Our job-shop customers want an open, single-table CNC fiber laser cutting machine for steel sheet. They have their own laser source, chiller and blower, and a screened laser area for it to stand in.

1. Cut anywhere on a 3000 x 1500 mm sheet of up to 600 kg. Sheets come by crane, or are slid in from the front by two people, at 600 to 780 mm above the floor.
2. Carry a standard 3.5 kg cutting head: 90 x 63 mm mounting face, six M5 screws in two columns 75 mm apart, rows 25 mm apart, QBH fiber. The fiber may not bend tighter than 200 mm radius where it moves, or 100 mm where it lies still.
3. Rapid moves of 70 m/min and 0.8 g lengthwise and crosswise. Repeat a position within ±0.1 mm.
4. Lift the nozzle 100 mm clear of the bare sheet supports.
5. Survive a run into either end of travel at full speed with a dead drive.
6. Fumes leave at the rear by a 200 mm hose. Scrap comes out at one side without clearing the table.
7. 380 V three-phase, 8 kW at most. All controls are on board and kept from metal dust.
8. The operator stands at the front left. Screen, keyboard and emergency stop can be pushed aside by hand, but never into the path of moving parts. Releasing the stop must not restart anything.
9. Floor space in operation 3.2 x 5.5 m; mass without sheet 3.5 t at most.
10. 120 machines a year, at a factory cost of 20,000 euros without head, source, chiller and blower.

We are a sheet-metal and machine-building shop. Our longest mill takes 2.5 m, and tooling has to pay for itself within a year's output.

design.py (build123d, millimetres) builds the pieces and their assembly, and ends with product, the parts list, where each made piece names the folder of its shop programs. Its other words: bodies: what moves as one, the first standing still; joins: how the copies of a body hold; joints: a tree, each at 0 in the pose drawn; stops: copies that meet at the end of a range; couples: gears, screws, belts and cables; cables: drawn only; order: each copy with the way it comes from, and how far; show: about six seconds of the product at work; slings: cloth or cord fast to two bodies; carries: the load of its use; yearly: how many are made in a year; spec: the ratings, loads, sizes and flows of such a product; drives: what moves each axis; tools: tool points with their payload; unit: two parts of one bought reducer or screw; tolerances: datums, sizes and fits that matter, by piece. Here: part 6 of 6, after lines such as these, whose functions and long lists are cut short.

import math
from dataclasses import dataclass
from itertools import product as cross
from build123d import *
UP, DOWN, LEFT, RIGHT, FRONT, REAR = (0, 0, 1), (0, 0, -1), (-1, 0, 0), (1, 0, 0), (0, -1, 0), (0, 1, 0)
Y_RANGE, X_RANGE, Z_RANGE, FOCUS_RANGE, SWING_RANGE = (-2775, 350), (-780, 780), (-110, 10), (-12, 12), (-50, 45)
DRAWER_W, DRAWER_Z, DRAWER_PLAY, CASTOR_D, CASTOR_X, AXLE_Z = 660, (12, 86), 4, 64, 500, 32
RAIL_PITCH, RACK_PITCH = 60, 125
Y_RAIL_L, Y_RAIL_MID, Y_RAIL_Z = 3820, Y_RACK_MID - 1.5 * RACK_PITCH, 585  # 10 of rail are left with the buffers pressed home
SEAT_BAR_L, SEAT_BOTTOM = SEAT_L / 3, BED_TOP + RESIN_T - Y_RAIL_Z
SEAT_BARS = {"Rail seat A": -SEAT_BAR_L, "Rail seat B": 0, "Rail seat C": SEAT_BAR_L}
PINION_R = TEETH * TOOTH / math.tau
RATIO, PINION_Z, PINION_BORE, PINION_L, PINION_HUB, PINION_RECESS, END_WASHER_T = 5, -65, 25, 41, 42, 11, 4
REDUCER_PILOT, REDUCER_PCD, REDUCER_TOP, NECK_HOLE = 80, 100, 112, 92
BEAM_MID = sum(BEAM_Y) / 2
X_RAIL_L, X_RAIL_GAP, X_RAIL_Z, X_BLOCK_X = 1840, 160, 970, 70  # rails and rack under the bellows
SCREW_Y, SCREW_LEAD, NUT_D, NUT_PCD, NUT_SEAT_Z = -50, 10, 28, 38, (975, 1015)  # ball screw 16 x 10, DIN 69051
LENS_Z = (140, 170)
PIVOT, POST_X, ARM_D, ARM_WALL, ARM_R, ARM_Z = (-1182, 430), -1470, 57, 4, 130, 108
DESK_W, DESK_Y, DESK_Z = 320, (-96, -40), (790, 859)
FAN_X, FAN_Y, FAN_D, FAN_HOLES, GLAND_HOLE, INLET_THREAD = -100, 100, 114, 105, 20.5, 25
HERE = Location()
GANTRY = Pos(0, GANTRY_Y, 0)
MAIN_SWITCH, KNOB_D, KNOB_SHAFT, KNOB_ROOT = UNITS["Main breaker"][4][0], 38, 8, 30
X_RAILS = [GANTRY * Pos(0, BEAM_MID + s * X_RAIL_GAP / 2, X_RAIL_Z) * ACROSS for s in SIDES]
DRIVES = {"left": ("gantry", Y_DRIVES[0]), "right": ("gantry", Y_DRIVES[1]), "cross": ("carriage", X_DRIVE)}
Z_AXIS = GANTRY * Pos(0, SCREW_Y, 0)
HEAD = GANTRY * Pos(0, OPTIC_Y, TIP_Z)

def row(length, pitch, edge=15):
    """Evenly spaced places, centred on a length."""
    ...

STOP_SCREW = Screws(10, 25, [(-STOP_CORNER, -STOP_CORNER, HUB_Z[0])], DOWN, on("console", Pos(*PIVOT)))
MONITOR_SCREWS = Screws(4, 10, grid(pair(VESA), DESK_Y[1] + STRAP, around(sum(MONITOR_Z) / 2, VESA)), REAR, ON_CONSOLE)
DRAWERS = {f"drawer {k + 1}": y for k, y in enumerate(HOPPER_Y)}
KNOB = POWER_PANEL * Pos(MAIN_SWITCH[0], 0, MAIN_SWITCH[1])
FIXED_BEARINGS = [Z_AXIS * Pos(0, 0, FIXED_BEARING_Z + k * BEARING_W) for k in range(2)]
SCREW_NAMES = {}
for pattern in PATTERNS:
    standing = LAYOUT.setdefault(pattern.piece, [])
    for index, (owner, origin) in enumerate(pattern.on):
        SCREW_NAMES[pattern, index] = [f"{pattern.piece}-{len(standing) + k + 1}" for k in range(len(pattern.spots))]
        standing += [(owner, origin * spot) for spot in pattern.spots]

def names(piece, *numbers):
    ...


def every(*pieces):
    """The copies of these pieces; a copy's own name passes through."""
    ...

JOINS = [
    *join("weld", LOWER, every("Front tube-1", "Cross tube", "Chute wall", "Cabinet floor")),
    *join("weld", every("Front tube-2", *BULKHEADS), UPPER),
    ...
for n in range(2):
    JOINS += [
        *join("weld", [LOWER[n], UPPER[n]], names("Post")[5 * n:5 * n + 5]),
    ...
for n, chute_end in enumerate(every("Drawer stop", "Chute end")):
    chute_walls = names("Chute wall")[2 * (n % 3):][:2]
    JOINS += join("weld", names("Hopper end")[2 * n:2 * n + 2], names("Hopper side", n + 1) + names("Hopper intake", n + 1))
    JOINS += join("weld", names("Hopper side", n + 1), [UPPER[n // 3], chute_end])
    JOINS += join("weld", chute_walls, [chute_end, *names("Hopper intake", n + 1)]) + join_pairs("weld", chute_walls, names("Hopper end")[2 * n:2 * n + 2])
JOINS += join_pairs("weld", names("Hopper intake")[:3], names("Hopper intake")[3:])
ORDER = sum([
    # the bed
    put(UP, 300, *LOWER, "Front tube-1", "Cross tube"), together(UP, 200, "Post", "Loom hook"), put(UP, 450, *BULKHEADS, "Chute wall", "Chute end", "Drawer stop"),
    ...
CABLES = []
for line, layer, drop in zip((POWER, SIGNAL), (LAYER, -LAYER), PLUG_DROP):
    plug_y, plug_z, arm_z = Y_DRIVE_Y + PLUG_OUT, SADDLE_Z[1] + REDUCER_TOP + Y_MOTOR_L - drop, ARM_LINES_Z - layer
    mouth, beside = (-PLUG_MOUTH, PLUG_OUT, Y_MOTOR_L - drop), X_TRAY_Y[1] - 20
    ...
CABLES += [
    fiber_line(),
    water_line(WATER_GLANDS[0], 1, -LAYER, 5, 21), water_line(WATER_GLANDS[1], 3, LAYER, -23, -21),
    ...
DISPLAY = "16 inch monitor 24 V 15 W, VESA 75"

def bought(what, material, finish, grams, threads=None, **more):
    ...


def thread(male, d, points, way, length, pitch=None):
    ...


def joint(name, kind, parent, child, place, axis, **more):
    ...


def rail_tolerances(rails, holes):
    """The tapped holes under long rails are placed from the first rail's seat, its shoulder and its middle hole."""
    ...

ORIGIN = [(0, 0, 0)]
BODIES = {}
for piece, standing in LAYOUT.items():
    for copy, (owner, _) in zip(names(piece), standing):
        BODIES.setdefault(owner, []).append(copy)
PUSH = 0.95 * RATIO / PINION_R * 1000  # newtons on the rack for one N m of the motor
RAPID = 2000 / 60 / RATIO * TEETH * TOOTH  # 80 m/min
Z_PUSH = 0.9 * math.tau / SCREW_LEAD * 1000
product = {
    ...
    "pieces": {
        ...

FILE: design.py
        "Contactor": bought("contactor 25 A, 24 V coil, with mirror contact", "PA6", "dark grey plastic", 500), "Safety relay": bought("two-channel safety relay 24 V with monitored manual reset, three safety contacts", "PA6", "yellow plastic", 350),
        "Control breaker": bought("miniature circuit breaker, two poles, 6 A", "PA6", "light grey plastic", 230),
        "Drive breaker": bought("miniature circuit breaker, three poles, C 16 A", "PA6", "light grey plastic", 340),
        "Power supply": bought("power supply 24 V 480 W", "aluminium", "aluminium", 1500), "Terminal strip": bought("fused terminal blocks with earth bar, 16 ways", "PA6", "grey plastic", 300),
        "Servo drive": bought("AC servo drive 1.5 kW", "PC", "light grey plastic", 2000), "Z servo drive": bought("AC servo drive 400 W with brake output", "PC", "light grey plastic", 1200),
        "Computer": bought("industrial computer 24 V 60 W with motion card", "aluminium", "dark grey paint", 3000), "Focus driver": bought("focus motor driver 24 V, step and direction", "aluminium", "black paint", 400),
        "Height controller": bought("capacitive height controller 24 V with Ethernet", "aluminium", "dark grey paint", 900),
        "Gas regulator": bought("in-line gas regulator with filter, 25 bar", "aluminium", "aluminium", 600), "Gas valve": bought("solenoid valve 24 V 8 W with check valve, 25 bar", "brass", "brass", 500),
        "Shuttle valve": bought("shuttle valve for oxygen and nitrogen, 25 bar", "brass", "brass", 300),
        "Proportional valve": bought("proportional oxygen valve 24 V, 0 to 10 bar", "aluminium", "aluminium", 600), "Oil pump": bought("timed oil pump 24 V 20 W, 2 litres", "PC", "light grey plastic", 3200),
        "Wire duct": bought("slotted wiring duct 40 x 60", "PVC", "#6f86b5 plastic", 160), "Fan": bought("axial fan 120, 24 V 5 W", "PBT-GF30", "black plastic", 190),
        "Fan filter": bought("magnet frame with air filter mat 120", "ferrite magnet", "black plastic", 150),
        "Gland": bought("cable gland M20x1.5", "PA6", "black plastic", 14, thread(True, 20, ORIGIN, DOWN, 14, 1.5)),
        "Mains inlet": bought("round mains inlet M25, five poles, 400 V 20 A", "PA6", "red plastic", 100, thread(True, INLET_THREAD, ORIGIN, DOWN, 14, 1.5)),
        "Inlet nut": bought("gland lock nut M25x1.5", "brass", "brass", 12, thread(False, INLET_THREAD, ORIGIN, UP, 5, 1.5)),
        "Lead grommet": bought("rubber grommet 25 for a 10 mm wall", "rubber", "black rubber", 3.5), "Switch grommet": bought("rubber sleeve grommet 12.5", "rubber", "black rubber", 1.3),
        "Earth lug": bought("crimp ring lug M5 for 4 mm2", "copper", "zinc steel", 2.5), "Earth lock washer": bought("serrated lock washer DIN 6798 A 5.3", "steel", "zinc steel", 0.4),
        "Feed grommet": bought("oblong rubber grommet 116 x 44", "rubber", "black rubber", 11), "Arm grommet": bought("rubber grommet 25", "rubber", "black rubber", 2.5),
        "Loom grommet": bought("rubber edge strip, 410 long", "rubber", "black rubber", 14), "Fiber grommet": bought("split rubber grommet 50 for a 7 mm cable", "rubber", "white plastic", 20),
        "Gland nut": bought("lock nut M20x1.5", "brass", "brass", 8, thread(False, 20, ORIGIN, UP, 5, 1.5)),
        "Friction bush": bought("flanged bronze bush 30 x 36 x 23", "phosphor bronze", "bronze", 78),
        "Monitor": bought(DISPLAY, "ABS", "#d8d8d6 plastic", 1700, thread(False, 4, [(x, DESK_Y[1], z) for x, _, z in MONITOR_SCREWS.seats], FRONT, 7.5)),
        "Screen": bought(DISPLAY, "glass", "#232325 plastic", 390),
        "Keyboard": bought("cordless keyboard", "ABS", "black plastic", 280), "Mouse": bought("cordless mouse", "ABS", "black plastic", 90),
        "Push button": bought("push button 16 mm, 24 V", "steel", "dark grey plastic", 16, thread(True, 16, ORIGIN, DOWN, 10, 1)),
        "Button nut": bought("panel nut M16x1", "brass", "brass", 2.8, thread(False, 16, ORIGIN, UP, 3, 1)),
        "Stop button": bought("latching emergency stop button 22 mm, two contacts", "PA6", "red plastic", 60, thread(True, 22, ORIGIN, DOWN, 12, 1)),
        "Stop button nut": bought("panel nut M22x1", "brass", "brass", 10, thread(False, 22, ORIGIN, UP, 5, 1)),
        "Stop collar": bought("yellow collar for a stop button", "PVC", "yellow plastic", 1.7),
    },
    "tolerances": {
        "Beam": rail_tolerances([GANTRY.inverse() * rail for rail in X_RAILS], row(X_RAIL_L, RAIL_PITCH)),
        **{bar: rail_tolerances([HERE], [y for y in row(Y_RAIL_L, RAIL_PITCH) if abs(y - middle) < SEAT_BAR_L / 2]) for bar, middle in SEAT_BARS.items()},
        "together": [["Beam", "Damper bracket"]],  # each bracket is screwed on, and its pin holes are drilled and reamed through both
    },
    "bodies": BODIES,
    "joins": JOINS,
    "joints": [
        joint("y", "slide", "bed", "gantry", GANTRY * Pos(0, BEAM_MID, Y_RAIL_Z), REAR, range=Y_RANGE),
        joint("x", "slide", "gantry", "carriage", GANTRY * Pos(0, BEAM_MID, X_RAIL_Z), RIGHT, range=X_RANGE),
        joint("z", "slide", "carriage", "ram", Z_AXIS * Pos(0, 0, NUT_SEAT_Z[1]), UP, range=Z_RANGE),
        joint("focus", "slide", "ram", "lens", HEAD * Pos(0, 0, LENS_Z[0]), UP, range=FOCUS_RANGE),
        # The disc spring holds it with 16 N m, and the pivot plate's shoulders keep it out of the gantry's way.
        joint("swing", "hinge", "bed", "console", Pos(*PIVOT, ARM_Z), UP, range=SWING_RANGE, holds_by=["Pivot cap-1", "Friction bush-2"]),
        joint("main switch", "hinge", "bed", "knob", KNOB * Pos(0, KNOB_ROOT, 0), REAR, range=(0, 90), holds_by=["Main knob-1", "Main breaker-1"]),  # the breaker's own detent
        joint("z screw", "hinge", "carriage", "z screw", FIXED_BEARINGS[1], UP),
        *[joint(f"{name} {shaft}", "hinge", body, f"{name} {shaft}", place * Pos(0, 0, z), UP) for name, (body, place) in DRIVES.items() for shaft, z in (("pinion", 0), ("rotor", REDUCER_TOP))],
        *[joint(body, "slide", "bed", body, Pos(0, y, AXLE_Z), RIGHT, range=(0, 1800), loose=True) for body, y in DRAWERS.items()],  # they roll on the floor, between the chute's walls
    ],
    "stops": [{"joint": name, "at": end, "between": [moving, fixed]} for name, ends, moving, stops in (
        ("y", Y_RANGE, "Striker-2", names("Y buffer", 3, 4)), ("z", Z_RANGE, "Ram-1", names("Z buffer", 1, 3)),
        ("x", X_RANGE, "Carriage plate-1", names("X buffer")),
        ("focus", FOCUS_RANGE, "Lens cell-1", ["Cutting head-1"] * 2), ("swing", SWING_RANGE, SCREW_NAMES[STOP_SCREW, 0][0], ["Pivot plate-1"] * 2),
        *[(body, [0], f"Scrap drawer-{n}", [f"Drawer stop-{n}"]) for n, body in enumerate(DRAWERS, 1)]) for end, fixed in zip(ends, stops)],
    "couples": [
        *[{"follows": f"{name} pinion", "drive": axis, "ratio": hand * math.degrees(1 / PINION_R), "between": [f"Pinion-{n}", rack], "unit": True}
          for n, name, axis, hand, rack in ((1, "left", "y", -1, "Y rack-1"), (2, "right", "y", 1, "Y rack-2"), (3, "cross", "x", -1, "X rack-1"))],
        *[{"follows": f"{name} rotor", "drive": f"{name} pinion", "ratio": RATIO, "between": [f"Reducer input-{n}", f"Reducer output-{n}"], "unit": True} for n, name in enumerate(DRIVES, 1)],
        {"follows": "z screw", "drive": "z", "ratio": -360 / SCREW_LEAD, "between": ["Ball screw-1", "Ball nut-1"], "unit": True},
    ],
    # Bellows and chains are limp, and are screwed to a body at each end.
    "slings": [*[[copy, "bed", "gantry"] for copy in every("Front bellows", "Rear bellows", "Y chain")],
               *[[copy, "gantry", "carriage"] for copy in every("Beam bellows", "X chain")], ["Z chain-1", "carriage", "ram"]],
    "drives": [
        {"joint": "y", "by": ["Y motor-1", "Y rotor-1"], "rated": round(2 * 7.2 * PUSH), "peak": round(2 * 21.5 * PUSH), "speed": round(RAPID), "brake": False},  # the sum of both motors, which the control gears together
        {"joint": "x", "by": ["X motor-1", "X rotor-1"], "rated": round(4.8 * PUSH), "peak": round(14.3 * PUSH), "speed": round(RAPID), "brake": False},
        {"joint": "z", "by": ["Z motor-1", "Z rotor-1"], "rated": round(1.27 * Z_PUSH), "peak": round(3.8 * Z_PUSH), "speed": 3000 / 60 * SCREW_LEAD, "brake": True},
        {"joint": "focus", "by": ["Cutting head-1", "Lens cell-1"], "rated": 20, "peak": 50, "speed": 100, "brake": False},  # estimated: the motor is inside the head
    ],
    "tools": [{"on": "Nozzle-1", "at": list(HEAD.position), "payload_kg": 3.5}],
    #   380 V, three phases, neutral and earth, 20 A, in 4 mm2: inlet > main breaker > filter > contactor > drive breaker, 16 A.
    #   From there in 1.5 mm2 to each of the four servo drives (Y 2 x 5 A, X 3.5 A, Z 1.5 A; peaks threefold).
    #   Earth: inlet > ring lug under a screw of its own in the power panel > bed and earth bar > rear door; a core of each motor cable bonds the gantry and the Z slide.
    #   24 V, 20 A, of which 11 are used: filter > control breaker > power supply > in 4 mm2 to the fused terminals > computer, board, controllers, safety relay, two fans, five LED bars.
    #   Safe 24 V, 1 A: breakout board > a contact of the safety relay > the board's gas valves, servo-on, and the source's enable and modulation.
    #   5 V, 0.35 A: the board's step-down converter > its line drivers and pull-downs.
    # Loads and inputs
    #   Y motors, power and encoder: servo drives 1 and 2, lanes 7 and 6. X motor: servo drive 3, lane 0. Z motor, brake and encoder: Z servo drive, lane 4. Focus motor: focus driver, lane 2.
    #   Drives 1 to 3 and the focus driver: step, direction and servo-on from the board, to which each returns its encoder and its ready contact.
    #   The ready contacts of drives 1 to 3 also lie in series with servo-on and the laser's enable, so one that trips stops the others and the beam.
    #   Height amplifier: height controller, lane 3. The computer orders lift, pierce and follow by Ethernet; the controller runs the Z servo drive, and reports a fault or a touch to the board.
    #   X, home and Z switches: sensor box, lane 5, inputs of the board, which passes the Z limits on to the height controller. Y switches: through the upper tubes to the board.
    #   Gas valves, proportional valve (0 to 10 V), oil pump and the source's power (0 to 10 V): outputs of the board. Source ready and the chiller's flow contact: its inputs.
    #   Monitor and five push buttons: computer, inside the arm.
    #   Stop button: inside the arm to the safety relay, whose three contacts open the source's interlock, drop the contactor and cut the safe 24 V.
    #   So the gas shuts and the Z brake closes without the computer, which reads the loss of that rail and ends the program.
    #   Reset, the sixth push button: inside the arm to the safety relay, in series with the contactor's mirror contact. Releasing the stop button starts nothing.
    # Gas
    #   Nitrogen, 20 bar: regulator 1 > gas valve 1 > shuttle valve > head. Oxygen, 8 bar: regulator 2 > gas valve 2 > proportional valve > shuttle valve > head.
    # The source, chiller, blower and bottles stand apart: their lines end at the glands, the fiber at its grommet, the fumes at the duct's spigot.
    "cables": CABLES,
    "order": ORDER,
    "show": [
        {"light": True, "seconds": 0.2},
        {"move": {"y": -450, "x": 300, "swing": 20}, "seconds": 0.7},
        {"move": {"z": -100, "focus": 4}, "seconds": 0.4},
        {"move": {"focus": -3}, "seconds": 0.2},
        {"move": {"y": -1250}, "seconds": 1, "steady": True},
        {"move": {"x": -250}, "seconds": 0.7, "steady": True},
        {"move": {"x": -550, "y": -950}, "seconds": 0.55, "steady": True},
        {"move": {"y": -450}, "seconds": 0.65, "steady": True},
        {"move": {"x": 300}, "seconds": 1.1, "steady": True},
        {"move": {"z": 0, "focus": 0}, "seconds": 0.3},
        {"move": {"y": 0, "x": 0, "swing": 0}, "seconds": 0.7},
    ],
    "carries": [{"on": names("Slat"), "newtons": 5900}],  # a sheet of 600 kg
    "spec": {"grams": 3_000_000, "volts": 380, "watts": 8000, "size": [2835, 4830, 1600]},
}
